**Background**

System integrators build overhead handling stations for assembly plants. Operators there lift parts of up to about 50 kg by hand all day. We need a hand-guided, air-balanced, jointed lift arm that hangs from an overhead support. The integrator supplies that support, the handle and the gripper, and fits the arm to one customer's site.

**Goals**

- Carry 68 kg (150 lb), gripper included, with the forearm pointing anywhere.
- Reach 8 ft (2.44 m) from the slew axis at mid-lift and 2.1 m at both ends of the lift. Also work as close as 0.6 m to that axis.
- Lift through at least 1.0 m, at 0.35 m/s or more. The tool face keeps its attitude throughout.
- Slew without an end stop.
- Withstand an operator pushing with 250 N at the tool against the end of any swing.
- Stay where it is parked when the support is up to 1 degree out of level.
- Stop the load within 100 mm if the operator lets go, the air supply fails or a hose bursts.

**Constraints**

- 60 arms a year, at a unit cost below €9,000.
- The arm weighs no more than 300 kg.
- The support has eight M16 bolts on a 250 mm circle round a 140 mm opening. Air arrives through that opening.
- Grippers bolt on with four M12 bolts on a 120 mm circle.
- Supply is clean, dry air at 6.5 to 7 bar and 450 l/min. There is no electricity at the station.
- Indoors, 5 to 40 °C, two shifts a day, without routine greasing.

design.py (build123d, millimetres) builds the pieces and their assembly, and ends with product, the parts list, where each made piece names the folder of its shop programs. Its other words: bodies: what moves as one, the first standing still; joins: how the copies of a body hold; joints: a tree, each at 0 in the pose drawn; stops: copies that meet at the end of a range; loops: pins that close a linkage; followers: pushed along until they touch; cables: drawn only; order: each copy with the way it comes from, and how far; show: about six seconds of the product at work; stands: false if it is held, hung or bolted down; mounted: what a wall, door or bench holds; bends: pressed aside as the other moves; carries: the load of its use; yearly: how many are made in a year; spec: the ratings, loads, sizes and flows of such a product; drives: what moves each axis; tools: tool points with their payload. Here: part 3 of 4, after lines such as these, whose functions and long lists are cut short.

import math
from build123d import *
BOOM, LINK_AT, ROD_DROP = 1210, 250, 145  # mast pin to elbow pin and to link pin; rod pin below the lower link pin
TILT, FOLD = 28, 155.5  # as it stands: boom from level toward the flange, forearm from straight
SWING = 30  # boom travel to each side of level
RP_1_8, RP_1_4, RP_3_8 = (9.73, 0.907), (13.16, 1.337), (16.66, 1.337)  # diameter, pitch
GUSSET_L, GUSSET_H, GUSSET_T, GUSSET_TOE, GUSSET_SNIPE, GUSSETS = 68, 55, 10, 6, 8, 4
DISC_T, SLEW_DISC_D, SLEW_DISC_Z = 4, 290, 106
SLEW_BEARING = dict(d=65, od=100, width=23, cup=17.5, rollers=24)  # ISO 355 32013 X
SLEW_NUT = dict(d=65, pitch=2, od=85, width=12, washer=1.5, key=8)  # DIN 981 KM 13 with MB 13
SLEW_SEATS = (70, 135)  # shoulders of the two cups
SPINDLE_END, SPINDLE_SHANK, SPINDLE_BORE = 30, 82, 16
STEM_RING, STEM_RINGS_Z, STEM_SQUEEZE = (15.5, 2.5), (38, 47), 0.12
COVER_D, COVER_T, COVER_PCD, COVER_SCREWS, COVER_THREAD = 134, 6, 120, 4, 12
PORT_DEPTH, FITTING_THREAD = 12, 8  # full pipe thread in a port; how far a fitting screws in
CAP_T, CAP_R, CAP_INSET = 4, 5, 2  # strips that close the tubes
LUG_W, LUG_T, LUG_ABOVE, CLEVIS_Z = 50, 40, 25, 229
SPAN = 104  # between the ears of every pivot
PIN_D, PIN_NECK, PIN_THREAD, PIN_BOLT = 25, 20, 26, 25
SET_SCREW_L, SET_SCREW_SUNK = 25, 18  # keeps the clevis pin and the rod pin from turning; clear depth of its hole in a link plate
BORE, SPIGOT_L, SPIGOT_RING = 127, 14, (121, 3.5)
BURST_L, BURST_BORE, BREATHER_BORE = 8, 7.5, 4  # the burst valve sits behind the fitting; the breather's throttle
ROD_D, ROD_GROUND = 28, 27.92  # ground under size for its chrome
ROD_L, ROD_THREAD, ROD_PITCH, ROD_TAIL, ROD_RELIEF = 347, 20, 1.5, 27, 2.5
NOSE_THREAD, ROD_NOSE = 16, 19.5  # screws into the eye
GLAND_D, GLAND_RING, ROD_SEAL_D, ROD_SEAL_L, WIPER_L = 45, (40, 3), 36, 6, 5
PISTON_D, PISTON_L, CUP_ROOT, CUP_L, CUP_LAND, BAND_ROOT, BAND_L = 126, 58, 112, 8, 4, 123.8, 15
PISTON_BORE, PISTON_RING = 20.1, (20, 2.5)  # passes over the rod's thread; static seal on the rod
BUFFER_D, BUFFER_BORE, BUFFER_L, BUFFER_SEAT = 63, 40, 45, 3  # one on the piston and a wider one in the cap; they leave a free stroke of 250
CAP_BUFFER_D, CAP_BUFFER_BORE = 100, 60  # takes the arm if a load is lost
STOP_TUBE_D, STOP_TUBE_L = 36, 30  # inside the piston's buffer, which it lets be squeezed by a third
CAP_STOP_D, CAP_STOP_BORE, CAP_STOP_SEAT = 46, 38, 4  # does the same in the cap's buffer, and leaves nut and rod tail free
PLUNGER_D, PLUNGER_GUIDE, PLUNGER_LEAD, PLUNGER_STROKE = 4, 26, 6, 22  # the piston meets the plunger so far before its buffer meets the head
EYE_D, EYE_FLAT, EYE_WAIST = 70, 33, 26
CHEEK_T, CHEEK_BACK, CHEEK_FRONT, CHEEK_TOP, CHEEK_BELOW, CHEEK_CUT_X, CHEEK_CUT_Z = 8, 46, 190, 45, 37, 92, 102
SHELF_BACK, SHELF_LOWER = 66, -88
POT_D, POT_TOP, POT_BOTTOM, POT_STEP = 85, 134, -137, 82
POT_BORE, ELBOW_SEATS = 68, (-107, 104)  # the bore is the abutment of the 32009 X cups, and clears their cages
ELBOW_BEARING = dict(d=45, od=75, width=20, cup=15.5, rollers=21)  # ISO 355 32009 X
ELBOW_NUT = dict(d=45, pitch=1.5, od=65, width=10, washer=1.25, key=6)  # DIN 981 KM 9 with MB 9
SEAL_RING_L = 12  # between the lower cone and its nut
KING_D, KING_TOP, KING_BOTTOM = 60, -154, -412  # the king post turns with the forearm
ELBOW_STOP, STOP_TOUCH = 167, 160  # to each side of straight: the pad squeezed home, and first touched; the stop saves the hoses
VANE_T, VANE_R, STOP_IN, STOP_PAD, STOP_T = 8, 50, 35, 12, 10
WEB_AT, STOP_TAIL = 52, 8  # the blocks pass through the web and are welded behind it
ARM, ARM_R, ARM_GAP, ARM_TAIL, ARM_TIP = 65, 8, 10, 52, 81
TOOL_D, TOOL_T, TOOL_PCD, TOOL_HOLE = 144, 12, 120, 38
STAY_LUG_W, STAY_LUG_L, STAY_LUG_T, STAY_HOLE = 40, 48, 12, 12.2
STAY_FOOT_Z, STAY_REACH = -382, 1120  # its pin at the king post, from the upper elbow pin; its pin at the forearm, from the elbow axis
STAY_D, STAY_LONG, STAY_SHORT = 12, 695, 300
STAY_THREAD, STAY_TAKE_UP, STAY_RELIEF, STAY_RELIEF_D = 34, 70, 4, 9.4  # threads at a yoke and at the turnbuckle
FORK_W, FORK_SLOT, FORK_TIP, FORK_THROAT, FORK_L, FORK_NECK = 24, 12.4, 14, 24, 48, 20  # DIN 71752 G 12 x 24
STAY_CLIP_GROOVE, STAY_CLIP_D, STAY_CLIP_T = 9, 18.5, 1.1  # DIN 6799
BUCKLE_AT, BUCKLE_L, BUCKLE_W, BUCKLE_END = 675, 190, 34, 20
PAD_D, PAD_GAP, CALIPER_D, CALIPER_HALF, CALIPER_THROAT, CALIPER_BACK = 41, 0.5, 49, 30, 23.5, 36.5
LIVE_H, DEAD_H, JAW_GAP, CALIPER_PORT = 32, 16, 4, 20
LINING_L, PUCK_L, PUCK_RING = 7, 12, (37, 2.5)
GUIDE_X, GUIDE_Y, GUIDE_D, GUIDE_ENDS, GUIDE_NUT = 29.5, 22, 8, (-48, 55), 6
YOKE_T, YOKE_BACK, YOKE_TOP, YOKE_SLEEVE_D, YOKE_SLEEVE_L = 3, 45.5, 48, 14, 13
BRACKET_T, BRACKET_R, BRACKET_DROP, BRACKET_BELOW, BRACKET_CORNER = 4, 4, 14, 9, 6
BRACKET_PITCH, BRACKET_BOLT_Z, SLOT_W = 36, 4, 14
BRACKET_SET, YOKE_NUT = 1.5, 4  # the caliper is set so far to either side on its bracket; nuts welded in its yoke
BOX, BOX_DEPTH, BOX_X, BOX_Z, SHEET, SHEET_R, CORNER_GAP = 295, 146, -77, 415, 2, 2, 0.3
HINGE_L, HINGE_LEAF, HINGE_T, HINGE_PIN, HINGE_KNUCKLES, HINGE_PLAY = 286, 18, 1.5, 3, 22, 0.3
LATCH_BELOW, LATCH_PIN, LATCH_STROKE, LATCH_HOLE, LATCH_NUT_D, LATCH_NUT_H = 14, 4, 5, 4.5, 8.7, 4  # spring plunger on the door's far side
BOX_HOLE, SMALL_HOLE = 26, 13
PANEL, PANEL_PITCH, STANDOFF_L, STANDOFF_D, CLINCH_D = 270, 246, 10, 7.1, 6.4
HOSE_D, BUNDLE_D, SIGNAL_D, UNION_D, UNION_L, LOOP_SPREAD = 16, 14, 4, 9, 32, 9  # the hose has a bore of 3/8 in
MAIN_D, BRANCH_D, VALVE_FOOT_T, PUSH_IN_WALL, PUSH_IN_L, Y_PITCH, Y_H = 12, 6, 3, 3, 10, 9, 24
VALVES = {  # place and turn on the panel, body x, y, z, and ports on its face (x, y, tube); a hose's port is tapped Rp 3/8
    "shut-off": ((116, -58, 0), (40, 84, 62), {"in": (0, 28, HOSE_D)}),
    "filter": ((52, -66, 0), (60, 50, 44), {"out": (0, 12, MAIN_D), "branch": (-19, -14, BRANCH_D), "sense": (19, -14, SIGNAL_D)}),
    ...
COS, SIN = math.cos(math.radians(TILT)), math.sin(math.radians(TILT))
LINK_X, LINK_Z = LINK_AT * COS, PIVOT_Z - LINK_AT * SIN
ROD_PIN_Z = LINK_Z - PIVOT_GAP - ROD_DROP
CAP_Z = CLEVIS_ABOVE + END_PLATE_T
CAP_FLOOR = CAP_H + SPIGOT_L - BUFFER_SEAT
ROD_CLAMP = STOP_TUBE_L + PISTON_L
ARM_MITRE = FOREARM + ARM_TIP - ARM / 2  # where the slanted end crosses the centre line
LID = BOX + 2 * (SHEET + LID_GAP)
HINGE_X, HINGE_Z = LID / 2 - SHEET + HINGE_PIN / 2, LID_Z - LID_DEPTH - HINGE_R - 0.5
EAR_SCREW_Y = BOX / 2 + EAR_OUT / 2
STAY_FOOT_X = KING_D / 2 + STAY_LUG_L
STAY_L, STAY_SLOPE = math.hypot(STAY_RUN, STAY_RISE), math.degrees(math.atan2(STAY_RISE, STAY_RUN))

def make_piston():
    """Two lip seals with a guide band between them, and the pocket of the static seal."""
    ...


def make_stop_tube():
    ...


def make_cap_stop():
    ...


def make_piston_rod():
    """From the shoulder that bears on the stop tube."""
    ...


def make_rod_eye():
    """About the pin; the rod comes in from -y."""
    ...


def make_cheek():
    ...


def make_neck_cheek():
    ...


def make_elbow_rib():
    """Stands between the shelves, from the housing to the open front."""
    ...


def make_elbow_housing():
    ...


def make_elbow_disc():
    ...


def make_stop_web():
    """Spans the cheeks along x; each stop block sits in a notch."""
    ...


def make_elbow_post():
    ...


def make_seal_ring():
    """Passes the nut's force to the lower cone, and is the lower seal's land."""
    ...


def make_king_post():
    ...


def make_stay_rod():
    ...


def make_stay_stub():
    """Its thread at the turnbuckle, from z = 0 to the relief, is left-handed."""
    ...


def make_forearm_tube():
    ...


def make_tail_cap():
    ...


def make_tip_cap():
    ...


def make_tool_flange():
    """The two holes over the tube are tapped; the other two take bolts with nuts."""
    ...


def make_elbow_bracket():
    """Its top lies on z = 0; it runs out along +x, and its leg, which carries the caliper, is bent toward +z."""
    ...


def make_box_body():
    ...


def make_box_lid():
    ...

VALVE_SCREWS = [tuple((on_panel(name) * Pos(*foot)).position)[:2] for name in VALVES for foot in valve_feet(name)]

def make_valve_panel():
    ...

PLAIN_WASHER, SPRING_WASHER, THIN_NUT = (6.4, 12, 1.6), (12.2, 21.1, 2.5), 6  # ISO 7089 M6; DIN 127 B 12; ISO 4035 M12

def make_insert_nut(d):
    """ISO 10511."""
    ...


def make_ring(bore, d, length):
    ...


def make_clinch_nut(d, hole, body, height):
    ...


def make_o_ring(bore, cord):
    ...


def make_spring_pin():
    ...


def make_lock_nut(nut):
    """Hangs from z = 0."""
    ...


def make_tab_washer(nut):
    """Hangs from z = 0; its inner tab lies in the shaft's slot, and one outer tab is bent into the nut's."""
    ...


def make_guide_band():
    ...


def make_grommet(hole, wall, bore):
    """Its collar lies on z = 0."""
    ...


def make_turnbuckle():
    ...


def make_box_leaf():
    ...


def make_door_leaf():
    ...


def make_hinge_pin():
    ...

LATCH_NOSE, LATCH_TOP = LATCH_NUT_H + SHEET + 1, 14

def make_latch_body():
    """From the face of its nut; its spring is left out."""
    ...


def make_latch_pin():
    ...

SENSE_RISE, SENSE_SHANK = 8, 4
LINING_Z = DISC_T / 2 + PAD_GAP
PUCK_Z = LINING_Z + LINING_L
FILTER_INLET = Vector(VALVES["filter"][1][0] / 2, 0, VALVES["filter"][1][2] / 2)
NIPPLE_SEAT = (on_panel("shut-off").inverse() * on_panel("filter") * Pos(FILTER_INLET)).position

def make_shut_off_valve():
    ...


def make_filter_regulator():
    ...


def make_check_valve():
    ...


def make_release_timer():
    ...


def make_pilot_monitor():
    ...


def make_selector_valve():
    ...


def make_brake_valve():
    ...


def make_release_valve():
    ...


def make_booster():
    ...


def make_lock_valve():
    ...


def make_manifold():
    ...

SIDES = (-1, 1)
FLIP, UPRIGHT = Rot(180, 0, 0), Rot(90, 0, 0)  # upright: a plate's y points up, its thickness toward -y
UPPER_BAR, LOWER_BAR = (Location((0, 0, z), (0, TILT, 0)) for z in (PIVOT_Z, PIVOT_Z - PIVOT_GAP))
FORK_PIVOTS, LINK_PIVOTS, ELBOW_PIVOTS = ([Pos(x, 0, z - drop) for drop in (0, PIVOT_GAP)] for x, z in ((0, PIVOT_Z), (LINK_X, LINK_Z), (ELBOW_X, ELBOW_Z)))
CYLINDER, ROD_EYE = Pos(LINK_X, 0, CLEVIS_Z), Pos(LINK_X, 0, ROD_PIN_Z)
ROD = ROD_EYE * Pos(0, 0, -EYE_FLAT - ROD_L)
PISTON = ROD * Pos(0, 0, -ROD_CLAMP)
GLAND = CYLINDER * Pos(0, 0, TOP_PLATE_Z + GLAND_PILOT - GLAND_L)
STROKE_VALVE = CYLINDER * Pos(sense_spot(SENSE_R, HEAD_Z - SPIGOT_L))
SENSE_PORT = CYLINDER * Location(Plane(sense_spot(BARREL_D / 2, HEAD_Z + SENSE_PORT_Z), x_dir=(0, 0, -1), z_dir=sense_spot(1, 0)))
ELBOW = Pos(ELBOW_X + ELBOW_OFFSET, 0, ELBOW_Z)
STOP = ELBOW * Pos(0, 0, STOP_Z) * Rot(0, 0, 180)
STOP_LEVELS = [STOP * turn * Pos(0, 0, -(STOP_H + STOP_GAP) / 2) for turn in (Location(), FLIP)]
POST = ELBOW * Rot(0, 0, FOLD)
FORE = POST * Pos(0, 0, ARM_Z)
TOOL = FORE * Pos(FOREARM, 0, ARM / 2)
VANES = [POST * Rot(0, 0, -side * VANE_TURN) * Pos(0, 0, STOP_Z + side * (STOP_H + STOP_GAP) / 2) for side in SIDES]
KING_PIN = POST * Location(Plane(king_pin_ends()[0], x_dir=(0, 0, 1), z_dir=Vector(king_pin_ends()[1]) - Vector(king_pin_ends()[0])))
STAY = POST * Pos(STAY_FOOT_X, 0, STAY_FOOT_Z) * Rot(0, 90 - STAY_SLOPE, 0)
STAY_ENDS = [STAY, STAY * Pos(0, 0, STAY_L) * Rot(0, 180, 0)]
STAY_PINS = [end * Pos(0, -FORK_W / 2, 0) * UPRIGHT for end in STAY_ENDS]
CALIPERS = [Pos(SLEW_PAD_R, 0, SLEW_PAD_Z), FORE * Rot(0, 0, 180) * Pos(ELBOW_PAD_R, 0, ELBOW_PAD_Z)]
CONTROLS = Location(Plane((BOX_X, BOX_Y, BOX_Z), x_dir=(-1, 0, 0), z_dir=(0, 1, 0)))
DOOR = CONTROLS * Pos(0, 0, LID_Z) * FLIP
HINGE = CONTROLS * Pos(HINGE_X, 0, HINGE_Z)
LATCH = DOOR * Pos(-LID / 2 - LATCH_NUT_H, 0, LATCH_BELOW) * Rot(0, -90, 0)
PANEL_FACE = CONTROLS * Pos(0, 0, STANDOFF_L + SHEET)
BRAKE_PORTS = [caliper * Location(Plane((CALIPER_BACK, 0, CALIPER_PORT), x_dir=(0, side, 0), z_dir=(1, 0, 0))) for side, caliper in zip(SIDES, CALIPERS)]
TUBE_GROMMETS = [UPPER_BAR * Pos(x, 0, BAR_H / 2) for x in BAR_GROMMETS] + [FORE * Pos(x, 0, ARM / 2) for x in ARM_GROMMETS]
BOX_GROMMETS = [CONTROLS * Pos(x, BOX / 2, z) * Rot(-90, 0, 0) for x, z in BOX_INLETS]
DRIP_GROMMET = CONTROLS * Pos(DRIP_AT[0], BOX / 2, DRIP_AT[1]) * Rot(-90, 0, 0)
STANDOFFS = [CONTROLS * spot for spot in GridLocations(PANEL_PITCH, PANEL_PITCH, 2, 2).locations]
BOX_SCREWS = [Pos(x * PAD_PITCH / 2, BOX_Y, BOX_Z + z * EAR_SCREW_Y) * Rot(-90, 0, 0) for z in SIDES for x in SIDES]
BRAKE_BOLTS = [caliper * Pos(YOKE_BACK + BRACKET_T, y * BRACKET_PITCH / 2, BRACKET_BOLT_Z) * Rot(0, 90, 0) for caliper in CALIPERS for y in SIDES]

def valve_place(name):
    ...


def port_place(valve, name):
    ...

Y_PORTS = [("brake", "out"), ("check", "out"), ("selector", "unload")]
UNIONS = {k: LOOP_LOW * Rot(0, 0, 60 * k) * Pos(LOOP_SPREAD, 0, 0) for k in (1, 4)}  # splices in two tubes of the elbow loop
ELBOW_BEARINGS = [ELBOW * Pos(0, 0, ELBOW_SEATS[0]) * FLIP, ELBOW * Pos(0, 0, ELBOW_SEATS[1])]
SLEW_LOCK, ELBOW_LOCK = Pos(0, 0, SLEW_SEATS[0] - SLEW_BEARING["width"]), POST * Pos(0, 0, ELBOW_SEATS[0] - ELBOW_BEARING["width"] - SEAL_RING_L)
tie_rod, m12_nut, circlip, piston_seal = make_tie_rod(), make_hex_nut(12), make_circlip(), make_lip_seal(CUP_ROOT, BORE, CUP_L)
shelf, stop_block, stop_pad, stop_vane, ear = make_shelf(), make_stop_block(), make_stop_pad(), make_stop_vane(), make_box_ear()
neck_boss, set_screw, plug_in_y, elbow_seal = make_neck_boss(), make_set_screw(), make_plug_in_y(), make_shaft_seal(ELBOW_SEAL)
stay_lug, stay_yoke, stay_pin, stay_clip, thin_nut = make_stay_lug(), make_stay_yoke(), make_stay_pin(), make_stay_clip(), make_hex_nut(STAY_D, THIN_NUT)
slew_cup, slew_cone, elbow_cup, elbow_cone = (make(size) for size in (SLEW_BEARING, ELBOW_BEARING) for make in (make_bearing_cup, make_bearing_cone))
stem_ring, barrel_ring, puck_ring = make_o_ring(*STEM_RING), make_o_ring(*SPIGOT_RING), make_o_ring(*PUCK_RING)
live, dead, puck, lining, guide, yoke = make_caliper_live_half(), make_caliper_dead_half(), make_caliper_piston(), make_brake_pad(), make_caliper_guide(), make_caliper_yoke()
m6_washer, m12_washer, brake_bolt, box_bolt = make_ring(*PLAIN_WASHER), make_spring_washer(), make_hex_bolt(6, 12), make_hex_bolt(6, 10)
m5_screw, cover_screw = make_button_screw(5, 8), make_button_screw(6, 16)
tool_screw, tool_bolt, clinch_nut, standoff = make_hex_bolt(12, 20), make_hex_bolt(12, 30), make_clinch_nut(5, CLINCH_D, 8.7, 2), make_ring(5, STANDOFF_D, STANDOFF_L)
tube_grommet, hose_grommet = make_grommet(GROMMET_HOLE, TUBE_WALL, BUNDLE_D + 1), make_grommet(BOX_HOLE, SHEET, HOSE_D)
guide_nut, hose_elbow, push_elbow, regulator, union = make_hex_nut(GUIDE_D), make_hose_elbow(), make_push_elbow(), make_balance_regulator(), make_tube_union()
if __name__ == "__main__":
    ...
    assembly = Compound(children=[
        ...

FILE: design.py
        CYLINDER * Pos(0, 0, CAP_Z + CAP_FLOOR) * make_ring(CAP_BUFFER_BORE, CAP_BUFFER_D, BUFFER_L),  # Cap buffer-1
        CYLINDER * Pos(0, 0, CAP_Z + CAP_FLOOR - CAP_STOP_SEAT) * make_cap_stop(),  # Cap stop-1
        ROD * make_piston_rod(),  # Piston rod-1
        ROD * Pos(0, 0, -STOP_TUBE_L) * make_stop_tube(),  # Stop tube-1
        PISTON * make_piston(),  # Piston-1
        PISTON * Pos(0, 0, PISTON_L) * make_ring(BUFFER_BORE, BUFFER_D, BUFFER_L),  # Buffer-1
        PISTON * Pos(0, 0, PISTON_L - 0.625 * PISTON_RING[1]) * make_o_ring(*PISTON_RING),  # Piston O-ring-1
        *[PISTON * place * piston_seal for place in (Pos(0, 0, CUP_LAND + CUP_L) * FLIP, Pos(0, 0, PISTON_L - CUP_LAND - CUP_L))],  # Piston seal
        PISTON * Pos(0, 0, (PISTON_L - BAND_L) / 2 + 0.1) * make_guide_band(),  # Guide band-1
        PISTON * FLIP * make_insert_nut(ROD_THREAD),  # Piston nut-1
        ROD_EYE * UPRIGHT * make_rod_eye(),  # Rod eye-1
        ELBOW_PIVOTS[0] * Pos(0, -SPAN / 2, 0) * UPRIGHT * make_cheek(),  # Cheek-1
        ELBOW_PIVOTS[0] * Pos(0, SPAN / 2 + CHEEK_T, 0) * UPRIGHT * make_neck_cheek(),  # Neck cheek-1
        *[ELBOW * Pos(0, 0, z - CHEEK_T) * shelf for z in (CHEEK_TOP, SHELF_LOWER)],  # Shelf
        ELBOW * make_elbow_housing(),  # Elbow housing-1
        ELBOW * Pos(POT_D / 2, CHEEK_T / 2, SHELF_LOWER) * UPRIGHT * make_elbow_rib(),  # Elbow rib-1
        ELBOW * Pos(0, 0, POT_TOP - DISC_T) * make_elbow_disc(),  # Elbow disc-1
        STOP * Location(Plane.YZ.offset(WEB_AT)) * make_stop_web(),  # Stop web-1
        *[level * stop_block for level in STOP_LEVELS],  # Stop block
        *[level * stop_pad for level in STOP_LEVELS],  # Stop pad
        *[place * elbow_cup for place in ELBOW_BEARINGS],  # Elbow bearing cup
        *[place * elbow_cone for place in ELBOW_BEARINGS],  # Elbow bearing cone
        *[ELBOW * place * elbow_seal for place in (Pos(0, 0, POT_TOP), Pos(0, 0, POT_BOTTOM) * FLIP)],  # Elbow seal
        ELBOW_LOCK * make_seal_ring(),  # Seal ring-1
        ELBOW_LOCK * make_tab_washer(ELBOW_NUT),  # Elbow tab washer-1
        ELBOW_LOCK * Pos(0, 0, -ELBOW_NUT["washer"]) * make_lock_nut(ELBOW_NUT),  # Elbow nut-1
        POST * make_elbow_post(),  # Elbow post-1
        POST * make_king_post(),  # King post-1
        KING_PIN * make_spring_pin(),  # Spring pin-1
        *[place * Pos(0, VANE_T / 2, 0) * UPRIGHT * stop_vane for place in VANES],  # Stop vane
        POST * Pos(STAY_FOOT_X, STAY_LUG_T / 2, STAY_FOOT_Z) * UPRIGHT * stay_lug,  # King lug-1
        FORE * Pos(STAY_REACH, STAY_LUG_T / 2, -ARM / 2 - STAY_LUG_L) * UPRIGHT * Rot(0, 0, -90) * stay_lug,  # Stay lug-1
        *[end * stay_yoke for end in STAY_ENDS],  # Stay yoke
        *[place * stay_pin for place in STAY_PINS],  # Stay pin
        *[place * Pos(0, 0, -FORK_W - 0.2) * FLIP * stay_clip for place in STAY_PINS],  # Stay clip
        STAY * Pos(0, 0, FORK_THROAT + 1) * make_stay_rod(),  # Stay rod-1
        STAY * Pos(0, 0, STAY_L - FORK_THROAT - 1 - STAY_SHORT) * make_stay_stub(),  # Stay stub-1
        STAY * Pos(0, 0, BUCKLE_AT) * make_turnbuckle(),  # Turnbuckle-1
        *[place * thin_nut for place in (*[end * Pos(0, 0, FORK_L) for end in STAY_ENDS], STAY * Pos(0, 0, BUCKLE_AT - THIN_NUT))],  # Stay nut
        *[place * union for place in UNIONS.values()],  # Tube union
        FORE * make_forearm_tube(),  # Forearm tube-1
        FORE * Pos(-ARM_TAIL, 0, 0) * Rot(0, -90, 0) * make_tail_cap(),  # Tail cap-1
        FORE * Pos(ARM_MITRE, 0, 0) * Rot(0, 135, 0) * make_tip_cap(),  # Tip cap-1
        FORE * Pos(-ARM_TAIL - CAP_T, 0, ARM / 2 - BRACKET_DROP) * Rot(0, 180, 0) * make_elbow_bracket(),  # Elbow bracket-1
        TOOL * make_tool_flange(),  # Tool flange-1
        *[TOOL * Pos(x * TOOL_PCD / 2, 0, TOOL_T) * m12_washer for x in SIDES],  # Tool washer
        *[TOOL * Pos(x * TOOL_PCD / 2, 0, TOOL_T + SPRING_WASHER[2]) * tool_screw for x in SIDES],  # Tool screw
        *[TOOL * Pos(0, y * TOOL_PCD / 2, TOOL_T) * tool_bolt for y in SIDES],  # Tool bolt
        *[TOOL * Pos(0, y * TOOL_PCD / 2, 0) * FLIP * m12_nut for y in SIDES],  # Tool nut
        *[place * tube_grommet for place in TUBE_GROMMETS],  # Tube grommet
        *[place * yoke for place in CALIPERS],  # Caliper yoke
        *[place * live for place in CALIPERS],  # Caliper live half
        *[place * dead for place in CALIPERS],  # Caliper dead half
        *[place * Pos(GUIDE_X, y * GUIDE_Y, 0) * guide for place in CALIPERS for y in SIDES],  # Caliper guide
        *[place * Pos(GUIDE_X, y * GUIDE_Y, -DEAD_H) * FLIP * guide_nut for place in CALIPERS for y in SIDES],  # Caliper nut
        *[place * Pos(0, 0, PUCK_Z) * puck for place in CALIPERS],  # Caliper piston
        *[place * Pos(0, 0, PUCK_Z + PUCK_L / 2) * puck_ring for place in CALIPERS],  # Caliper seal
        *[place * Pos(0, 0, z) * lining for place in CALIPERS for z in (LINING_Z, -PUCK_Z)],  # Brake pad
        *[place * push_elbow for place in BRAKE_PORTS],  # Brake elbow
        *[place * m6_washer for place in BRAKE_BOLTS + BOX_SCREWS],  # M6 washer
        *[place * Pos(0, 0, PLAIN_WASHER[2]) * brake_bolt for place in BRAKE_BOLTS],  # Brake bolt
        *[place * Pos(0, 0, PLAIN_WASHER[2]) * box_bolt for place in BOX_SCREWS],  # Box bolt
        CONTROLS * make_box_body(),  # Box body-1
        *[CONTROLS * place * ear for place in (Pos(0, -EAR_SCREW_Y, 0) * FLIP, Pos(0, EAR_SCREW_Y, -SHEET))],  # Box ear
        DOOR * make_box_lid(),  # Box lid-1
        HINGE * make_box_leaf(),  # Box leaf-1
        HINGE * make_door_leaf(),  # Door leaf-1
        HINGE * UPRIGHT * make_hinge_pin(),  # Hinge pin-1
        LATCH * Pos(0, 0, -LATCH_NUT_H) * make_clinch_nut(6, LATCH_NUT_D, 11, LATCH_NUT_H),  # Latch nut-1
        LATCH * make_latch_body(),  # Latch body-1
        LATCH * make_latch_pin(),  # Latch pin-1
        *[place * hose_grommet for place in BOX_GROMMETS[::2]],  # Hose grommet
        BOX_GROMMETS[1] * make_grommet(BOX_HOLE, SHEET, BUNDLE_D + 2 * SIGNAL_D),  # Bundle grommet-1
        DRIP_GROMMET * make_grommet(SMALL_HOLE, SHEET, BRANCH_D),  # Drain grommet-1
        *[place * standoff for place in STANDOFFS],  # Standoff
        PANEL_FACE * Pos(0, 0, -SHEET) * make_valve_panel(),  # Valve panel-1
        *[place * Pos(0, 0, STANDOFF_L + SHEET) * m5_screw for place in STANDOFFS],  # Panel screw
        *[PANEL_FACE * Pos(x, y, -SHEET) * FLIP * clinch_nut for x, y in VALVE_SCREWS],  # Valve nut
        *[PANEL_FACE * Pos(x, y, VALVE_FOOT_T) * m5_screw for x, y in VALVE_SCREWS],  # Valve screw
        valve_place("shut-off") * make_shut_off_valve(),  # Shut-off valve-1
        valve_place("filter") * make_filter_regulator(),  # Filter regulator-1
        valve_place("manifold") * make_manifold(),  # Manifold-1
        valve_place("check") * make_check_valve(),  # Check valve-1
        *[valve_place(name) * regulator for name in ("empty", "loaded")],  # Balance regulator
        valve_place("selector") * make_selector_valve(),  # Selector valve-1
        valve_place("brake") * make_brake_valve(),  # Brake valve-1
        valve_place("release") * make_release_valve(),  # Release valve-1
        valve_place("timer") * make_release_timer(),  # Release timer-1
        valve_place("booster") * make_booster(),  # Booster-1
        valve_place("monitor") * make_pilot_monitor(),  # Pilot monitor-1
        valve_place("lock") * make_lock_valve(),  # Lock valve-1
        port_place(*Y_PORTS[0]) * plug_in_y,  # Brake Y-1
        *[port_place(*port) * plug_in_y for port in Y_PORTS[1:]],  # Signal Y
    ])

# ================================================================ product
RED = "#c4281c paint"
S235, S355, DC01, C45, ALLOY = "mild steel S235", "structural steel S355", "steel DC01", "steel C45", "alloy steel 42CrMo4"
ALU, BRONZE = "aluminium 6061-T6", "phosphor bronze"
X, Y, Z = Vector(1, 0, 0), Vector(0, 1, 0), Vector(0, 0, 1)


def each(name, *numbers):
    return [f"{name}-{k}" for k in numbers]


def first(name, count):
    return each(name, *range(1, count + 1))


def spot(place, x=0, y=0, z=0):
    return [round(v, 3) for v in (place * Pos(x, y, z)).position]


def way(place, x=0, y=0, z=1):
    return [round(v, 5) for v in (place * Pos(x, y, z)).position - place.position]


def made(material, finish, *names, **more):
    return {name: {"folder": name.lower().replace(" ", "_"), "material": material, "finish": finish, **more} for name in names}


def bought(name, material, finish, grams, **more):
    return {"bought": name, "material": material, "finish": finish, "grams": grams, **more}


def thread(male, size, start, end):
    return {"male": male, "d": size[0], "pitch": size[1], "from": list(start), "to": list(end)}


def pipe_end(size, length=FITTING_THREAD):
    return [thread(True, size, (0, 0, 0), (0, 0, -length))]


def hose_port(valve, name):
    (_, _, height), ports = VALVES[valve][1:]
    return [thread(False, RP_3_8, (*ports[name][:2], height), (*ports[name][:2], height - PORT_DEPTH))]


def nut_thread(nut):
    return [thread(False, (nut["d"], nut["pitch"]), (0, 0, 0), (0, 0, -nut["width"]))]


CALIPER = f"floating air caliper disc brake, single acting, {PAD_D} mm piston and pads, 7 bar"
PLUNGER = f"indexing plunger M6 with spring and knob, pin {LATCH_PIN}, stroke {LATCH_STROKE}"
STROKE_SENSOR = f"screw-in 3/2 plunger valve R 1/4, normally open, inlet orifice 0.3, trips at 2 of its {PLUNGER_STROKE} mm"
ROD_SIZE, NOSE_SIZE, STAY_SIZE = (ROD_THREAD, ROD_PITCH), (NOSE_THREAD, ROD_PITCH), (STAY_D, 1.75)
PIECES = {
    **made(S235, RED, "Base flange", "Gusset", "Slew disc", "Box pad", "Leg cap", "Bar cap", "Tail cap", "Tip cap",
           "Cross rod", "Cross collar", "Link cap", "Shelf"),
    **made(S355, RED, "Spindle", threads=[thread(True, (SLEW_NUT["d"], SLEW_NUT["pitch"]), (0, 0, SPINDLE_END), (0, 0, SLEW_SEATS[0] - SLEW_BEARING["width"] - 1))]),
    **made(S355, RED, "Elbow post", threads=[thread(True, (ELBOW_NUT["d"], ELBOW_NUT["pitch"]), (0, 0, KING_TOP), (0, 0, ELBOW_SEATS[0] - ELBOW_BEARING["width"] - SEAL_RING_L - 1))]),
    **made(S355, RED, "Slew housing", "Foot plate", "Cylinder lug", "Column", "Bridge", "Fork leg", "Leg boss", "Neck boss", "Upper bar", "Lower bar", "Pivot sleeve", "Link plate",
           "Cheek", "Neck cheek", "Elbow rib", "Elbow housing", "Elbow disc", "Stop web", "Stop block", "Forearm tube", "Stay lug", "Tool flange", "Slew bracket", "Elbow bracket"),
    **made(S355, "black paint", "King post", "Stop vane", "Barrel"),
    **made(S355, "black paint", "King lug", folder="stay_lug"),
    **made(C45, "blackened steel", "Stay rod", threads=[thread(True, STAY_SIZE, (0, 0, 0), (0, 0, STAY_THREAD)), thread(True, STAY_SIZE, (0, 0, STAY_LONG), (0, 0, STAY_LONG - STAY_TAKE_UP))]),
    **made(C45, "blackened steel", "Stay stub", threads=[thread(True, STAY_SIZE, (0, 0, 0), (0, 0, STAY_TAKE_UP)), thread(True, STAY_SIZE, (0, 0, STAY_SHORT), (0, 0, STAY_SHORT - STAY_THREAD))]),
    **made(DC01, RED, "Box body", "Box lid", "Box ear"),
    **made(DC01, "white paint", "Valve panel"),
    **made(ALLOY, "steel", "Fork pin", "Link pin", "Elbow pin", "Rod pin", "Seal ring"),
    **made(ALLOY, "blackened steel", "Clevis pin"),
    **made(S355, "blackened steel", "Clevis", "Cap plate", "Head plate"),
    **made(C45, "blackened steel", "Tie rod"),
    **made(C45, "blackened steel", "Rod eye", threads=[thread(False, NOSE_SIZE, (0, -EYE_FLAT, 0), (0, -EYE_WAIST / 2, 0))]),
    **made(C45, "chrome", "Piston rod", threads=[thread(True, NOSE_SIZE, (0, 0, ROD_L + ROD_NOSE), (0, 0, ROD_L + ROD_RELIEF)), thread(True, ROD_SIZE, (0, 0, -ROD_CLAMP - ROD_TAIL), (0, 0, -ROD_CLAMP))]),
    **made(ALU, "aluminium", "Cylinder cap", "Cylinder head", "Piston", "Stop tube", "Cap stop", "Air stem"),
    **made(BRONZE, "bronze", "Gland"),
    "Slew bearing cup": bought("tapered roller bearing 32013 X, 65 x 100 x 23", "bearing steel 100Cr6", "steel", 190),
    "Slew bearing cone": bought("tapered roller bearing 32013 X, 65 x 100 x 23", "bearing steel 100Cr6", "steel", 440),
    "Elbow bearing cup": bought("tapered roller bearing 32009 X, 45 x 75 x 20", "bearing steel 100Cr6", "steel", 110),
    "Elbow bearing cone": bought("tapered roller bearing 32009 X, 45 x 75 x 20", "bearing steel 100Cr6", "steel", 230),
    "Slew nut": bought("bearing lock nut KM 13, M65 x 2", C45, "steel", 200, threads=nut_thread(SLEW_NUT)),
    "Elbow nut": bought("bearing lock nut KM 9, M45 x 1.5", C45, "steel", 120, threads=nut_thread(ELBOW_NUT)),
    "Slew tab washer": bought("tab washer MB 13", DC01, "steel", 30),
    "Elbow tab washer": bought("tab washer MB 9", DC01, "steel", 15),
    "Slew seal": bought("radial shaft seal 80 x 100 x 10, NBR", "rubber NBR", "black rubber", 45),
    "Elbow seal": bought("radial shaft seal 60 x 75 x 8, NBR", "rubber NBR", "black rubber", 22),
    "Bush": bought("flanged wrapped bush 25 x 28 x 16.5, steel-backed, PTFE-lined", DC01, "steel", 17),
    "Feed bush": bought("solid bronze bush ISO 4379 20 x 24 x 25", BRONZE, "bronze", 30),
    "Buffer": bought("polyurethane buffer ring 63 x 40 x 45, 70 Shore A", "TPU", "black rubber", 100),
    "Cap buffer": bought("polyurethane buffer ring 100 x 60 x 45, 70 Shore A", "TPU", "black rubber", 270),
    "Spring pin": bought("spring pin ISO 8752 12 x 60", "spring steel", "blackened steel", 33),
    "Stay yoke": bought("yoke DIN 71752 G 12 x 24, M12", C45, "blackened steel", 115, threads=[thread(False, STAY_SIZE, (0, 0, FORK_L), (0, 0, FORK_THROAT))]),
    "Stay pin": bought("headed clevis pin 12 x 28 with groove, zinc plated", C45, "zinc steel", 29),
    "Turnbuckle": bought("open turnbuckle body M12, right and left hand, 190 long", S235, "blackened steel", 240,
                         threads=[thread(False, STAY_SIZE, (0, 0, 0), (0, 0, BUCKLE_END)), thread(False, STAY_SIZE, (0, 0, BUCKLE_L), (0, 0, BUCKLE_L - BUCKLE_END))]),
    "Box leaf": bought("fixed leaf of a weld-on continuous hinge 36 x 1.5 x 286", DC01, RED, 75),
    "Door leaf": bought("door leaf of a weld-on continuous hinge 36 x 1.5 x 286", DC01, RED, 75),
    "Hinge pin": bought("loose pin 3 x 286 of a continuous hinge", "stainless steel 304", "steel", 16),
    "Latch body": bought(PLUNGER, S235, "zinc steel", 8, threads=[thread(True, (6, 1), (0, 0, 0), (0, 0, -LATCH_NOSE))]),
    "Latch pin": bought(PLUNGER, "stainless steel 303", "steel", 11),
    "Pivot washer": bought("hardened heavy washer DIN 6340 13 x 35 x 5, zinc plated", C45, "zinc steel", 33),
    "Circlip": bought("circlip DIN 471 25 x 1.2", "spring steel", "brass", 2, flexible=True),  # yellow zinc plate
    "Piston seal": bought("piston lip seal 127 x 112 x 8, NBR", "rubber NBR", "black rubber", 20),
    "Rod seal": bought("rod lip seal 28 x 36 x 6, NBR", "rubber NBR", "black rubber", 2),
    "Wiper": bought("rod wiper 28 x 36 x 5, NBR", "rubber NBR", "black rubber", 2),
    "Guide band": bought("split piston guide band 15 x 1.55 for a 127 bore, PTFE", "PTFE", "blue plastic", 20, flexible=True),

    "Stop pad": bought("polyurethane bumper strip 15 x 12, 90 Shore A, 62 long", "TPU", "black rubber", 13),
    "Tube grommet": bought("rubber grommet for a 20 hole in 5 mm wall, bore 15", "rubber NBR", "black rubber", 3),
    "Hose grommet": bought("rubber grommet for a 26 hole in 2 mm sheet, bore 16", "rubber NBR", "black rubber", 4),
    "Bundle grommet": bought("rubber grommet for a 26 hole in 2 mm sheet, bore 22", "rubber NBR", "black rubber", 3),
    "Tool washer": bought("spring lock washer DIN 127 B 12, zinc plated", "spring steel", "zinc steel", 4),
    "Drain grommet": bought("rubber grommet for a 13 hole in 2 mm sheet, bore 6", "rubber NBR", "black rubber", 1),
    "Hose elbow": bought("hose elbow R 3/8 with swivel nut and crimp ferrule, for 3/8 hose", S235, "zinc steel", 130, threads=pipe_end(RP_3_8)),
    "Brake elbow": bought("swivel push-in elbow R 1/8 for 4 mm tube", "brass C360", "nickel", 14, threads=pipe_end(RP_1_8, 6)),
    "Safety valve": bought("safety valve R 1/4, 8 bar, with pull ring", "brass C360", "brass", 60, threads=pipe_end(RP_1_4)),
    "Sense elbow": bought("swivel push-in elbow M5 for 4 mm tube", "brass C360", "black plastic", 4, threads=pipe_end((5, 0.8), SENSE_SHANK)),
    "Burst valve": bought("screw-in hose burst valve R 1/4, bore 7.5, shuts at 700 l/min of outflow, free inflow", "brass C360", "brass", 6, threads=pipe_end(RP_1_4, BURST_L)),
    "Stroke valve": bought(STROKE_SENSOR, "brass C360", "brass", 32, threads=[thread(True, RP_1_4, (0, 0, 0), (0, 0, FITTING_THREAD))]),
    "Stroke plunger": bought(STROKE_SENSOR, "stainless steel 303", "steel", 4),
    "Drain cock": bought("drain cock R 1/8", "brass C360", "brass", 15, threads=pipe_end(RP_1_8, 6)),
    "Tube union": bought("push-in union for 4 mm tube", "brass C360", "nickel", 9),
    "Breather": bought("breather vent R 3/8 with a fixed 4 mm throttle", "brass C360", "brass", 40, threads=pipe_end(RP_3_8)),
    "Caliper yoke": bought(CALIPER, S235, "zinc steel", 170, threads=[thread(False, (6, 1), (YOKE_BACK, y * BRACKET_PITCH / 2, BRACKET_BOLT_Z), (YOKE_BACK - YOKE_T - YOKE_NUT, y * BRACKET_PITCH / 2, BRACKET_BOLT_Z)) for y in SIDES]),
    "Caliper live half": bought(CALIPER, "aluminium A380", "dark grey paint", 140, threads=[thread(False, RP_1_8, (CALIPER_BACK, 0, CALIPER_PORT), (CALIPER_BACK - 8, 0, CALIPER_PORT))]),
    "Caliper dead half": bought(CALIPER, "aluminium A380", "dark grey paint", 70),
    "Caliper guide": bought(CALIPER, "bolt steel 23MnB4", "zinc steel", 45, threads=[thread(True, (GUIDE_D, 1.25), (0, 0, -DEAD_H - GUIDE_NUT - 2), (0, 0, 2 - DEAD_H))]),
    "Caliper nut": bought(CALIPER, "bolt steel 23MnB4", "zinc steel", 5, threads=[thread(False, (GUIDE_D, 1.25), (0, 0, 0), (0, 0, GUIDE_NUT))]),
    "Caliper piston": bought(CALIPER, ALU, "aluminium", 30),
    "Caliper seal": bought(CALIPER, "rubber NBR", "black rubber", 1),
    "Brake pad": bought(CALIPER, "phenolic laminate", "dark brown plastic", 14),
    "Shut-off valve": bought("lockable 3/2 shut-off and dump valve 3/8 with soft start, inlet gauge and outlet nipple", "aluminium A380", "grey paint", 430,
                             threads=[*hose_port("shut-off", "in"), thread(True, RP_3_8, NIPPLE_SEAT, NIPPLE_SEAT - X * FITTING_THREAD)]),
    "Filter regulator": bought("filter regulator 3/8 with an inlet tapping and a semi-automatic drain, 0.5 to 8 bar, set to 6.2 bar", "aluminium A380", "grey paint", 520,
                               threads=[thread(False, RP_3_8, FILTER_INLET, FILTER_INLET - X * PORT_DEPTH)]),
    "Manifold": bought("air manifold, one inlet and three outlets", ALU, "aluminium", 65),
    "Check valve": bought("non-return valve for 4 mm tube, soft seat, with a button that bleeds its outlet", ALU, "aluminium", 45),
    "Balance regulator": bought("precision relieving regulator 0.1 to 8 bar, non-bleed, with gauge", "aluminium A380", "dark grey paint", 330),
    "Selector valve": bought("detented 3/2 memory valve, air-piloted both ways, one pilot dominant", ALU, "aluminium", 85),
    "Brake valve": bought("air-piloted 5/2 valve with spring return, for two supplies", ALU, "aluminium", 95),
    "Release valve": bought("3/2 high-low pressure-sensing valve, shut at rest, open only between two settings of 1 to 6 bar", ALU, "aluminium", 80),
    "Release timer": bought("pneumatic on-delay timer, 0.1 to 3 s, set to 0.5 s", ALU, "aluminium", 50),
    "Booster": bought("pilot-operated relieving regulator 3/8, 1500 l/min, with dome tapping, supply and exhaust throttles and silencer", "aluminium A380", "grey paint", 450),
    "Pilot monitor": bought("3/2 pressure-sensing valve, shut at rest, open above its setting of 1 to 6 bar", ALU, "aluminium", 70),
    "Lock valve": bought("lock-up valve 3/8 with manual release, shut at rest, open above a set pilot pressure", ALU, "blue paint", 220, threads=hose_port("lock", "out")),
    **dict.fromkeys(("Brake Y", "Signal Y"), bought("plug-in Y connector for 4 mm tube", "PBT-GF30", "black plastic", 4)),
    **{name: {"bought": size} for name, size in {
        "Pivot bolt": f"ISO4017 M12x{PIN_BOLT}", "Tool screw": "ISO4017 M12x20", "Tool bolt": "ISO4017 M12x30", "Tool nut": "ISO4032 M12",
        "Tie nut": "ISO4032 M12", "Piston nut": "ISO10511 M20x1.5", "Brake bolt": "ISO4017 M6x12", "Box bolt": "ISO4017 M6x10", "M6 washer": "ISO7089 M6", "Cover screw": "ISO7380 M6x16",
        "Panel screw": "ISO7380 M5x8", "Valve screw": "ISO7380 M5x8", "Latch nut": "CLINCH M6", "Valve nut": "CLINCH M5", "Stay nut": "ISO4035 M12", "Stay clip": f"DIN6799 {STAY_CLIP_GROOVE}",
        "Set screw": f"ISO4026 M6x{SET_SCREW_L}", "Standoff": f"STANDOFF M5x{STANDOFF_L}"}.items()},
    **{name: {"bought": "ORING {}x{}".format(*ring), "material": "rubber NBR"} for name, ring in {
        "Stem O-ring": STEM_RING, "Barrel O-ring": SPIGOT_RING, "Gland O-ring": GLAND_RING, "Piston O-ring": PISTON_RING}.items()},
}


def caliper_parts(k):
    """The parts of caliper k that float, and those that its air moves."""
    return [*each("Caliper live half", k), *each("Caliper dead half", k), *each("Caliper guide", 2 * k - 1, 2 * k), *each("Caliper nut", 2 * k - 1, 2 * k), *each("Brake pad", 2 * k)], [*each("Caliper piston", k), *each("Caliper seal", k), *each("Brake pad", 2 * k - 1)]


def pivot_ends(*numbers):
    return each("Pivot washer", *numbers) + each("Pivot bolt", *numbers)


VALVE_COPIES = ["Manifold-1", "Check valve-1", *first("Balance regulator", 2), "Selector valve-1", "Brake valve-1", "Release valve-1", "Release timer-1", "Booster-1", "Pilot monitor-1", "Lock valve-1"]
Y_COPIES = ["Brake Y-1", *first("Signal Y", 2)]
BODIES = {
    "base": ["Base flange-1"],
    "mast": ["Spindle-1", "Feed bush-1", *first("Slew bearing cone", 2), "Slew tab washer-1", "Slew nut-1", "Foot plate-1", "Cylinder lug-1", *each("Bush", 15, 16),
             "Slew bracket-1", "Column-1", *first("Box pad", 2), "Bridge-1", "Drain cock-1", *first("Fork leg", 2), *first("Leg cap", 2), *first("Leg boss", 2), *first("Neck boss", 2),
             "Cross rod-1", *first("Cross collar", 2), "Safety valve-1", *each("Hose elbow", 1, 3, 4), *first("Fork pin", 2), *pivot_ends(1, 2, 3, 4), "Caliper yoke-1",
             *each("M6 washer", 1, 2, 5, 6, 7, 8), *each("Brake bolt", 1, 2), *first("Box bolt", 4), "Box body-1", *first("Box ear", 2), "Box leaf-1", "Hinge pin-1",
             *first("Hose grommet", 2), "Bundle grommet-1", "Drain grommet-1", *first("Standoff", 4), "Valve panel-1", *first("Panel screw", 4),
             *first("Valve nut", len(VALVE_SCREWS)), *first("Valve screw", len(VALVE_SCREWS)), "Shut-off valve-1", "Filter regulator-1", *VALVE_COPIES, *Y_COPIES],
    "door": ["Box lid-1", "Door leaf-1", "Latch nut-1", "Latch body-1"], "latch": ["Latch pin-1"],
    "upper bar": ["Upper bar-1", *each("Bar cap", 1, 2), *each("Pivot sleeve", 1, 2, 3), *first("Bush", 6), *each("Tube grommet", 1, 2)],
    "lower bar": ["Lower bar-1", *each("Bar cap", 3, 4), *each("Pivot sleeve", 4, 5, 6), *each("Bush", *range(7, 13))],
    "link": [*first("Link plate", 2), *first("Link cap", 2), *first("Link pin", 2), "Rod pin-1", *each("Set screw", 2, 3), *pivot_ends(5, 6, 7, 8)],
    "cylinder": ["Clevis-1", "Clevis pin-1", *first("Circlip", 2), "Set screw-1", "Cap plate-1", "Cylinder cap-1", "Barrel-1", "Cylinder head-1", "Head plate-1", *first("Barrel O-ring", 2),
                 *first("Tie rod", 4), *first("Tie nut", 8), "Gland-1", "Gland O-ring-1", "Rod seal-1", "Wiper-1", "Breather-1", "Burst valve-1", "Hose elbow-2",
                 "Cap buffer-1", "Cap stop-1", "Stroke valve-1", "Sense elbow-1"],
    "plunger": ["Stroke plunger-1"],
    "rod": ["Piston rod-1", "Stop tube-1", "Piston-1", "Piston O-ring-1", *first("Piston seal", 2), "Guide band-1", "Piston nut-1", "Buffer-1", "Rod eye-1", *each("Bush", 13, 14)],
    "elbow box": ["Cheek-1", "Neck cheek-1", *first("Shelf", 2), "Elbow rib-1", "Elbow housing-1", "Elbow disc-1", "Stop web-1", *first("Stop block", 2), *first("Stop pad", 2),
                  *first("Elbow bearing cup", 2), *first("Elbow seal", 2), *first("Elbow pin", 2), *pivot_ends(9, 10, 11, 12), *first("Tube union", 2)],
    "forearm": ["Forearm tube-1", "Elbow post-1", *first("Elbow bearing cone", 2), "Seal ring-1", "Elbow tab washer-1", "Elbow nut-1", "Tail cap-1", "Tip cap-1",
                "King post-1", "Spring pin-1", *first("Stop vane", 2), "King lug-1", "Stay lug-1", *first("Stay yoke", 2), *first("Stay pin", 2), *first("Stay clip", 2),
                "Stay rod-1", "Stay stub-1", "Turnbuckle-1", *first("Stay nut", 3),
                "Elbow bracket-1", "Tool flange-1", *first("Tool washer", 2), *first("Tool screw", 2), *first("Tool bolt", 2), *first("Tool nut", 2), *each("Tube grommet", 3, 4),
                "Caliper yoke-2", *each("M6 washer", 3, 4), *each("Brake bolt", 3, 4)],
    "slew caliper": [*caliper_parts(1)[0], "Brake elbow-1"], "slew pad": caliper_parts(1)[1],
    "elbow caliper": [*caliper_parts(2)[0], "Brake elbow-2"], "elbow pad": caliper_parts(2)[1],
}


def joined(how, host, *copies):
    return [[copy, host, how] for copy in copies]


# MIG fillet welds, airtight round the column and the spindle's head; the discs are stitch-welded and then trued to 0.25, the box's corners TIG-welded, its ears and hinge spot-welded.
# The fillet round the column's foot has a leg of 10, that round the spindle's head a leg of 8. Beads aren't drawn
JOINS = [
    *joined("weld", "Slew housing-1", "Base flange-1", "Slew disc-1", *first("Gusset", GUSSETS)), *joined("weld", "Base flange-1", *first("Gusset", GUSSETS)),
    *joined("weld", "Foot plate-1", "Spindle-1", "Cylinder lug-1", "Slew bracket-1", "Column-1"), *joined("weld", "Column-1", "Bridge-1", *first("Box pad", 2)),
    *[join for k, boss in ((1, "Leg boss"), (2, "Neck boss")) for join in joined("weld", f"Fork leg-{k}", "Bridge-1", f"Leg cap-{k}", f"Cross collar-{k}", *first(boss, 2))],
    *joined("weld", "Cross rod-1", *first("Cross collar", 2)),
    *joined("weld", "Upper bar-1", *each("Bar cap", 1, 2), *each("Pivot sleeve", 1, 2, 3)), *joined("weld", "Lower bar-1", *each("Bar cap", 3, 4), *each("Pivot sleeve", 4, 5, 6)),
    *[[f"Link cap-{k}", f"Link plate-{k}", "weld"] for k in (1, 2)], ["Clevis-1", "Cap plate-1", "weld"],
    *[join for k in (1, 2) for join in joined("weld", f"Shelf-{k}", "Elbow housing-1", "Elbow rib-1", "Cheek-1", "Neck cheek-1")], ["Elbow housing-1", "Elbow disc-1", "weld"],
    *joined("weld", "Stop web-1", "Cheek-1", "Neck cheek-1", *first("Stop block", 2)), *joined("weld", "King post-1", "King lug-1", *first("Stop vane", 2)),
    *joined("weld", "Forearm tube-1", "Elbow post-1", "Tail cap-1", "Tip cap-1", "Tool flange-1", "Stay lug-1"),
    ["Elbow bracket-1", "Tail cap-1", "weld"], *joined("weld", "Box body-1", *first("Box ear", 2), "Box leaf-1"), ["Door leaf-1", "Box lid-1", "weld"],
    *joined("press", "Slew housing-1", *first("Slew bearing cup", 2), "Slew seal-1"), ["Feed bush-1", "Spindle-1", "press"],
    *joined("press", "Elbow housing-1", *first("Elbow bearing cup", 2), *first("Elbow seal", 2)), *joined("press", "Spring pin-1", "King post-1", "Elbow post-1"),
    *[join for k, host in enumerate([*first("Pivot sleeve", 6), "Rod eye-1", "Cylinder lug-1"], 1) for join in joined("press", host, *each("Bush", 2 * k - 1, 2 * k))],
    *[[f"Stop pad-{k}", f"Stop block-{k}", "glue"] for k in (1, 2)], *joined("glue", "Cylinder cap-1", "Cap buffer-1", "Cap stop-1"), ["Buffer-1", "Piston-1", "glue"],
    *joined("snap", "Clevis pin-1", *first("Circlip", 2)), *[[f"Stay clip-{k}", f"Stay pin-{k}", "snap"] for k in (1, 2)],
    *joined("press", "Box body-1", *first("Standoff", 4)), *joined("press", "Valve panel-1", *first("Valve nut", len(VALVE_SCREWS))),
    ["Latch nut-1", "Box lid-1", "press"], ["Hinge pin-1", "Box leaf-1", "press"],
    *[[y, valve, "press"] for y, valve in zip(Y_COPIES, ("Brake valve-1", "Check valve-1", "Selector valve-1"))],  # the port's collet grips its stem
    ["Rod eye-1", "Piston rod-1", "glue"],  # thread locker, as on the pivot bolts and the set screws
]


def stroke_at(angle):
    """The cylinder's stroke from the drawn pose, with the boom at an angle from level."""
    x, z = LINK_AT * math.cos(math.radians(angle)), LINK_AT * math.sin(math.radians(angle))
    return round(math.hypot(x - LINK_X, ROD_PIN_Z + LINK_AT * SIN + z - CLEVIS_Z) - (ROD_PIN_Z - CLEVIS_Z), 2)


STROKE = [stroke_at(-SWING), stroke_at(SWING)]  # 250 long: 1210 of lift at the tool
LEAF_EDGE = Vector(HINGE_LEAF, HINGE_X - BOX / 2 - HINGE_T)  # of the fixed leaf, which the open door's rim meets
DOOR_OPEN = round(180 + math.degrees(math.atan2(LEAF_EDGE.Y, LEAF_EDGE.X) - math.asin((LID / 2 - HINGE_X) / LEAF_EDGE.length)), 1)
JOINTS = [
    {"name": "slew", "type": "hinge", "on": "base", "moves": "mast", "at": [0, 0, SLEW_SEATS[1]], "axis": Z},  # by hand, endless
    {"name": "lift", "type": "hinge", "on": "mast", "moves": "upper bar", "at": spot(FORK_PIVOTS[0]), "axis": -Y},  # the stroke swings it 30 degrees to each side of level
    {"name": "lower bar", "type": "hinge", "on": "mast", "moves": "lower bar", "at": spot(FORK_PIVOTS[1]), "axis": -Y},
    {"name": "link", "type": "hinge", "on": "upper bar", "moves": "link", "at": spot(LINK_PIVOTS[0]), "axis": Y},
    {"name": "elbow box", "type": "hinge", "on": "upper bar", "moves": "elbow box", "at": spot(ELBOW_PIVOTS[0]), "axis": Y},
    {"name": "clevis", "type": "hinge", "on": "mast", "moves": "cylinder", "at": spot(CYLINDER), "axis": Y},
    {"name": "stroke", "type": "slide", "on": "cylinder", "moves": "rod", "at": spot(GLAND), "axis": Z, "range": STROKE},
    {"name": "plunger", "type": "slide", "on": "cylinder", "moves": "plunger", "at": spot(STROKE_VALVE, z=-PLUNGER_GUIDE), "axis": Z, "range": [0, PLUNGER_STROKE]},
    {"name": "elbow", "type": "hinge", "on": "elbow box", "moves": "forearm", "at": spot(ELBOW, z=POT_TOP), "axis": Z,
     "range": [-ELBOW_STOP - FOLD, ELBOW_STOP - FOLD]},  # by hand; the last 7 degrees squeeze a pad
    {"name": "door", "type": "hinge", "on": "mast", "moves": "door", "at": spot(HINGE), "axis": Z, "range": [0, DOOR_OPEN], "after": {"latch": LATCH_STROKE}, "holds_by": "hand"},
    {"name": "latch", "type": "slide", "on": "door", "moves": "latch", "at": spot(LATCH), "axis": way(LATCH), "range": [0, LATCH_STROKE], "holds_by": ["Latch body-1", "Latch pin-1"]},
    # Air closes a caliper; its seal draws the pad back. The float's range is the pad's gap, though the guides would let it go further
    *[joint for name, carrier, place in zip(("slew", "elbow"), ("mast", "forearm"), CALIPERS) for joint in (
        {"name": f"{name} float", "type": "slide", "on": carrier, "moves": f"{name} caliper", "at": spot(place, GUIDE_X), "axis": way(place), "range": [0, PAD_GAP], "holds_by": "load"},
        {"name": f"{name} brake", "type": "slide", "on": f"{name} caliper", "moves": f"{name} pad", "at": spot(place, z=PUCK_Z), "axis": way(place, z=-1),
         "range": [0, 2 * PAD_GAP], "after": {f"{name} float": PAD_GAP}})],
]
LOOPS = [{"between": ["lower bar", "elbow box"], "at": spot(ELBOW_PIVOTS[1]), "axis": Y}, {"between": ["lower bar", "link"], "at": spot(LINK_PIVOTS[1]), "axis": Y},
         {"between": ["rod", "link"], "at": spot(ROD_EYE), "axis": Y}]
FOLLOWERS = [{"joint": "plunger", "between": ["Stroke plunger-1", "Piston-1"], "toward": -1}]
# At the bottom of the lift the piston's buffer stops the loaded arm from 0.4 m/s (10 J) in 8 mm of stroke, with 0.5 kN at the tool, and takes 35 J in its 15 mm.
# At the top the cap's buffer does so in 5 mm, with 0.85 kN, and takes 95 J in its 15 mm. A lost load squeezes it by 13 mm at most, with 9 kN in the rod;
# beyond 15 mm the piston lands on the cap stop, with the rod's tail 7 mm off the cap.
# An elbow pad stops the rated load from 0.5 m/s (9 J) in 4 degrees, with 7 kN and 8 N/mm2, and takes 35 J by the end of the range.
STOPS = [
    {"joint": "stroke", "at": STROKE[0], "between": ["Piston-1", "Cap buffer-1"]}, {"joint": "stroke", "at": STROKE[1], "between": ["Buffer-1", "Cylinder head-1"]},
    *[{"joint": "plunger", "at": end, "between": ["Stroke plunger-1", "Stroke valve-1"]} for end in (0, PLUNGER_STROKE)],
    *[{"joint": "elbow", "at": end - FOLD, "between": [f"Stop vane-{k}", f"Stop pad-{k}"]} for k, end in ((1, ELBOW_STOP), (2, -ELBOW_STOP))],
    {"joint": "door", "at": 0, "between": ["Box lid-1", "Box body-1"]}, {"joint": "door", "at": DOOR_OPEN, "between": ["Box lid-1", "Box leaf-1"]},
    *[{"joint": "latch", "at": end, "between": ["Latch pin-1", "Latch body-1"]} for end in (0, LATCH_STROKE)],
    *[stop for k, name, disc in ((1, "slew", "Slew disc-1"), (2, "elbow", "Elbow disc-1")) for stop in (
        {"joint": f"{name} float", "at": 0, "between": [f"Caliper nut-{2 * k}", f"Caliper yoke-{k}"]}, {"joint": f"{name} float", "at": PAD_GAP, "between": [f"Brake pad-{2 * k}", disc]},
        {"joint": f"{name} brake", "at": 0, "between": [f"Caliper piston-{k}", f"Caliper live half-{k}"]}, {"joint": f"{name} brake", "at": 2 * PAD_GAP, "between": [f"Brake pad-{2 * k - 1}", disc]})],
]

SUPPLY, BLOW_OFF = 0.62, 0.8  # N/mm2: the filter regulator's 90 psi; the safety valve's setting
ROD_SIDE, PAD_AREA = math.pi / 4 * (BORE ** 2 - ROD_D ** 2), math.pi / 4 * PAD_D ** 2
# The cylinder balances and the hand moves: it holds the pressure of the chosen balance regulator, 2.6 bar for the bare arm and 5.3 (6.4 kN) with the rated load.
# Its rating is the most that they can be set to. The booster's exhaust throttle holds lowering to 85 mm/s, 0.41 m/s at the tool, at any load;
# rising as fast draws 390 l/min, which loses 0.2 bar before the booster, 0.4 in its supply throttle (950 l/min at most) and 0.1 behind it.
# The brakes only park the swinging axes, with 71 N m at the slew and 47 at the elbow: enough for a support 1.5 degrees off level.
DRIVES = [
    {"joint": "stroke", "by": ["Barrel-1", "Piston-1"], "rated": round(SUPPLY * ROD_SIDE), "peak": round(SUPPLY * ROD_SIDE), "speed": 85},
    *[{"joint": f"{name} brake", "by": [f"Caliper live half-{k}", f"Caliper piston-{k}"], "rated": round(SUPPLY * PAD_AREA), "peak": round(SUPPLY * PAD_AREA), "speed": 10}
      for k, name in ((1, "slew"), (2, "elbow"))],
]


def put(copies, direction=None, travel=None, **more):
    step = {"put": [copies] if isinstance(copies, str) else copies, **more}
    return step if direction is None else {**step, "from": list(direction), "travel": travel}


def group(name, *steps):
    return {"group": name, "steps": list(steps)}


def both_sides(name, k, travel):
    """Copy k from -y, and copy k + 1 from +y."""
    return [put(f"{name}-{k}", -Y, travel), put(f"{name}-{k + 1}", Y, travel)]


def bolted(k):
    return [*both_sides("Pivot washer", k, 20), *both_sides("Pivot bolt", k, 40)]


def bar_steps(tube, k):
    return [put(tube), put(each("Pivot sleeve", 3 * k + 1, 3 * k + 2, 3 * k + 3), -Y, 120), put(f"Bar cap-{2 * k + 1}", way(UPPER_BAR, -1, 0, 0), 50),
            put(f"Bar cap-{2 * k + 2}", way(UPPER_BAR, 1, 0, 0), 50), put(each("Bush", *range(6 * k + 1, 6 * k + 7, 2)), -Y, 40), put(each("Bush", *range(6 * k + 2, 6 * k + 7, 2)), Y, 40)]


def bearing_steps(name, k, direction):
    return put([f"{name} bearing cup-{k}", f"{name} bearing cone-{k}"], direction, 200)


def brake_steps(k):
    outward, floating, moving = way(CALIPERS[k - 1], 1, 0, 0), *caliper_parts(k)
    return [put([f"Caliper yoke-{k}", *floating, *moving], way(CALIPERS[k - 1], 0, 1, 0), 220), put(each("M6 washer", 2 * k - 1, 2 * k), outward, 20),
            put(each("Brake bolt", 2 * k - 1, 2 * k), outward, 25), put(f"Brake elbow-{k}", outward, 30)]


# Each weldment is bored and painted before anything is pressed into it. As in a wheel hub, only the cups and seals are pressed; the shaft slides through its cones.
ORDER = [
    group("base", put("Base flange-1"), put("Slew housing-1", Z, 30), put(first("Gusset", GUSSETS), Z, 160), put("Slew disc-1", Z, 80),
          bearing_steps("Slew", 1, -Z), bearing_steps("Slew", 2, Z), put("Slew seal-1", Z, 25)),
    put("@base"),
    group("mast",
          put("Foot plate-1"), put("Spindle-1", Z, 170), put("Cylinder lug-1", Z, 30), put("Slew bracket-1", -Z, 30), put("Column-1", Z, 40), put(first("Box pad", 2), Y, 30), put("Bridge-1", Z, 30),
          group("near leg", put("Fork leg-1"), put(first("Leg boss", 2), Y, 70), put("Leg cap-1", Z, 40)), put("@near leg", Z, 30),
          put("Cross rod-1", Y, 30), put("Cross collar-1", Y, 220), put("Cross collar-2", Y, 40),
          group("far leg", put("Fork leg-2"), put(first("Neck boss", 2), -Y, 70), put("Leg cap-2", Z, 40)), put("@far leg", Y, 120),
          *both_sides("Bush", 15, 40), put("Feed bush-1", -Z, 40), put("Drain cock-1", X, 20)),
    put("@mast", Z, 170), put("Slew tab washer-1", -Z, 70), put("Slew nut-1", -Z, 70),
    group("air feed", put("Air stem-1"), put("Stem O-ring-1", Z, 30), put("Stem O-ring-2", Z, 20)), put("@air feed", -Z, 70), put(first("Cover screw", COVER_SCREWS), -Z, 35),
    *brake_steps(1), put(["Safety valve-1", "Hose elbow-1"], -X, 30),
    group("cylinder",
          put("Cap plate-1"), put("Clevis-1", -Z, 30), put("Cylinder cap-1", Z, 30), put(["Cap stop-1", "Cap buffer-1"], Z, 20), put("Barrel O-ring-1", Z, 20), put("Barrel-1", Z, 70),
          group("piston", put("Piston rod-1"), put("Stop tube-1", -Z, 130),
                group("sealed piston", put("Piston-1"), put("Piston O-ring-1", Z, 15), put("Piston seal-1", -Z, 25), put("Piston seal-2", Z, 25), put("Guide band-1", in_place="opened"),
                      put("Buffer-1", Z, 20)),
                put("@sealed piston", -Z, 140), put("Piston nut-1", -Z, 40)),
          put("@piston", Z, 450),
          group("head", put("Cylinder head-1"), put("Barrel O-ring-2", -Z, 20), put(["Stroke valve-1", "Stroke plunger-1"], -Z, 45),
                group("gland", put("Gland-1"), put("Gland O-ring-1", -Z, 25), put("Rod seal-1", -Z, 15), put("Wiper-1", Z, 15)), put("@gland", Z, 60)),
          put("@head", Z, 140), put("Head plate-1", Z, 90), put(first("Tie rod", 4), Z, 560), put(first("Tie nut", 4), -Z, 60), put(each("Tie nut", 5, 6, 7, 8), Z, 30),
          group("eye", put("Rod eye-1"), *both_sides("Bush", 13, 40)), put("@eye", Z, 40), put("Burst valve-1", X, 40), put(["Breather-1", "Hose elbow-2"], X, 30),
          put("Sense elbow-1", way(SENSE_PORT), 20)),
    put("@cylinder", X, 200), put("Clevis pin-1", -Y, 110), put(first("Circlip", 2), in_place="opened"), put("Set screw-1", X, 40),
    group("lower bar", *bar_steps("Lower bar-1", 1)), put("@lower bar", X, 160), put("Fork pin-2", -Y, 310), *bolted(3),
    group("upper bar", *bar_steps("Upper bar-1", 0), put(each("Tube grommet", 1, 2), way(UPPER_BAR), 20)), put("@upper bar", Z, 200), put("Fork pin-1", -Y, 310), *bolted(1),
    put([*first("Link pin", 2), "Rod pin-1"], -Y, 150),
    *[step for k, side in ((1, -Y), (2, Y)) for step in (group(f"link {k}", put(f"Link plate-{k}"), put(f"Link cap-{k}", side, 20)), put(f"@link {k}", side, 40))], *bolted(5), *bolted(7),
    put(each("Set screw", 2, 3), -X, 45),
    group("elbow box",
          put("Elbow housing-1"), put("Shelf-1", Z, 120), put("Shelf-2", -Z, 70), put("Elbow rib-1", X, 20), put("Cheek-1", -Y, 40), put("Neck cheek-1", Y, 40), put("Elbow disc-1", Z, 20),
          group("stop", put("Stop web-1"), put(first("Stop block", 2), X, 40)), put("@stop", -Z, 140),
          bearing_steps("Elbow", 1, -Z), bearing_steps("Elbow", 2, Z), put("Elbow seal-1", Z, 25), put("Elbow seal-2", -Z, 170), put(first("Stop pad", 2), X, 130)),
    put("@elbow box", X, 150), put(first("Elbow pin", 2), -Y, 140), *bolted(9), *bolted(11),
    group("forearm",
          put("Forearm tube-1"), put("Elbow post-1", -Z, 90), put("Tail cap-1", way(FORE, -1, 0, 0), 20), put("Tip cap-1", way(FORE, 1, 0, 0), 60),
          put("Elbow bracket-1", way(FORE, -1, 0, 0), 20), put("Stay lug-1", -Z, 20), put("Tool flange-1", Z, 20), put(each("Tube grommet", 3, 4), Z, 20)),
    put("@forearm", Z, 420), put("Seal ring-1", -Z, 170), put("Elbow tab washer-1", -Z, 160), put("Elbow nut-1", -Z, 160),
    group("king post", put("King post-1"), *[put(f"Stop vane-{k}", way(VANES[k - 1], 1, 0, 0), 20) for k in (1, 2)], put("King lug-1", way(POST, 1, 0, 0), 20)),
    put("@king post", -Z, 140), put("Spring pin-1", way(KING_PIN, z=-1), 70),
    group("stay", put("Turnbuckle-1"), put("Stay rod-1", way(STAY, z=-1), 60), put("Stay nut-3", way(STAY, z=-1), 660), put("Stay stub-1", way(STAY), 60),
          *[put(f"Stay {name}-{k}", way(STAY_ENDS[k - 1], z=-1), 45) for k in (1, 2) for name in ("nut", "yoke")]),
    put("@stay", way(STAY, 1, 0, 0), 70), put(first("Stay pin", 2), way(STAY_PINS[0]), 40),
    *[put(f"Stay clip-{k}", way(STAY_PINS[k - 1], -1, 0, 0), 16) for k in (1, 2)], put(first("Tube union", 2), -Z, 20), *brake_steps(2),
    put(first("Tool washer", 2), Z, 20), put([*first("Tool screw", 2), *first("Tool bolt", 2)], Z, 45), put(first("Tool nut", 2), -Z, 35),
    group("control box",
          put("Box body-1"), put("Box leaf-1", -X, 15), put(first("Standoff", 4), -Y, 20), put(first("Box ear", 2), -Y, 20),
          group("panel", put("Valve panel-1"), put(first("Valve nut", len(VALVE_SCREWS)), -Y, 15), put(VALVE_COPIES, Y, 30),
                group("service unit", put("Shut-off valve-1"), put("Filter regulator-1", X, 20)), put("@service unit", Y, 80),
                put(first("Valve screw", len(VALVE_SCREWS)), Y, 100), put(Y_COPIES, Y, 20), put(each("Hose elbow", 3, 4), Y, 30)),
          put("@panel", Y, 160), put(first("Panel screw", 4), Y, 150), put([*first("Hose grommet", 2), "Bundle grommet-1", "Drain grommet-1"], Z, 20)),
    put("@control box", Y, 60), put(each("M6 washer", 5, 6, 7, 8), Y, 20), put(first("Box bolt", 4), Y, 25),
    group("door", put("Box lid-1"), put("Door leaf-1", -Y, 30), put("Latch nut-1", X, 15)), put("@door", Y, 40), put("Hinge pin-1", Z, 300), put(["Latch body-1", "Latch pin-1"], X, 25),
]
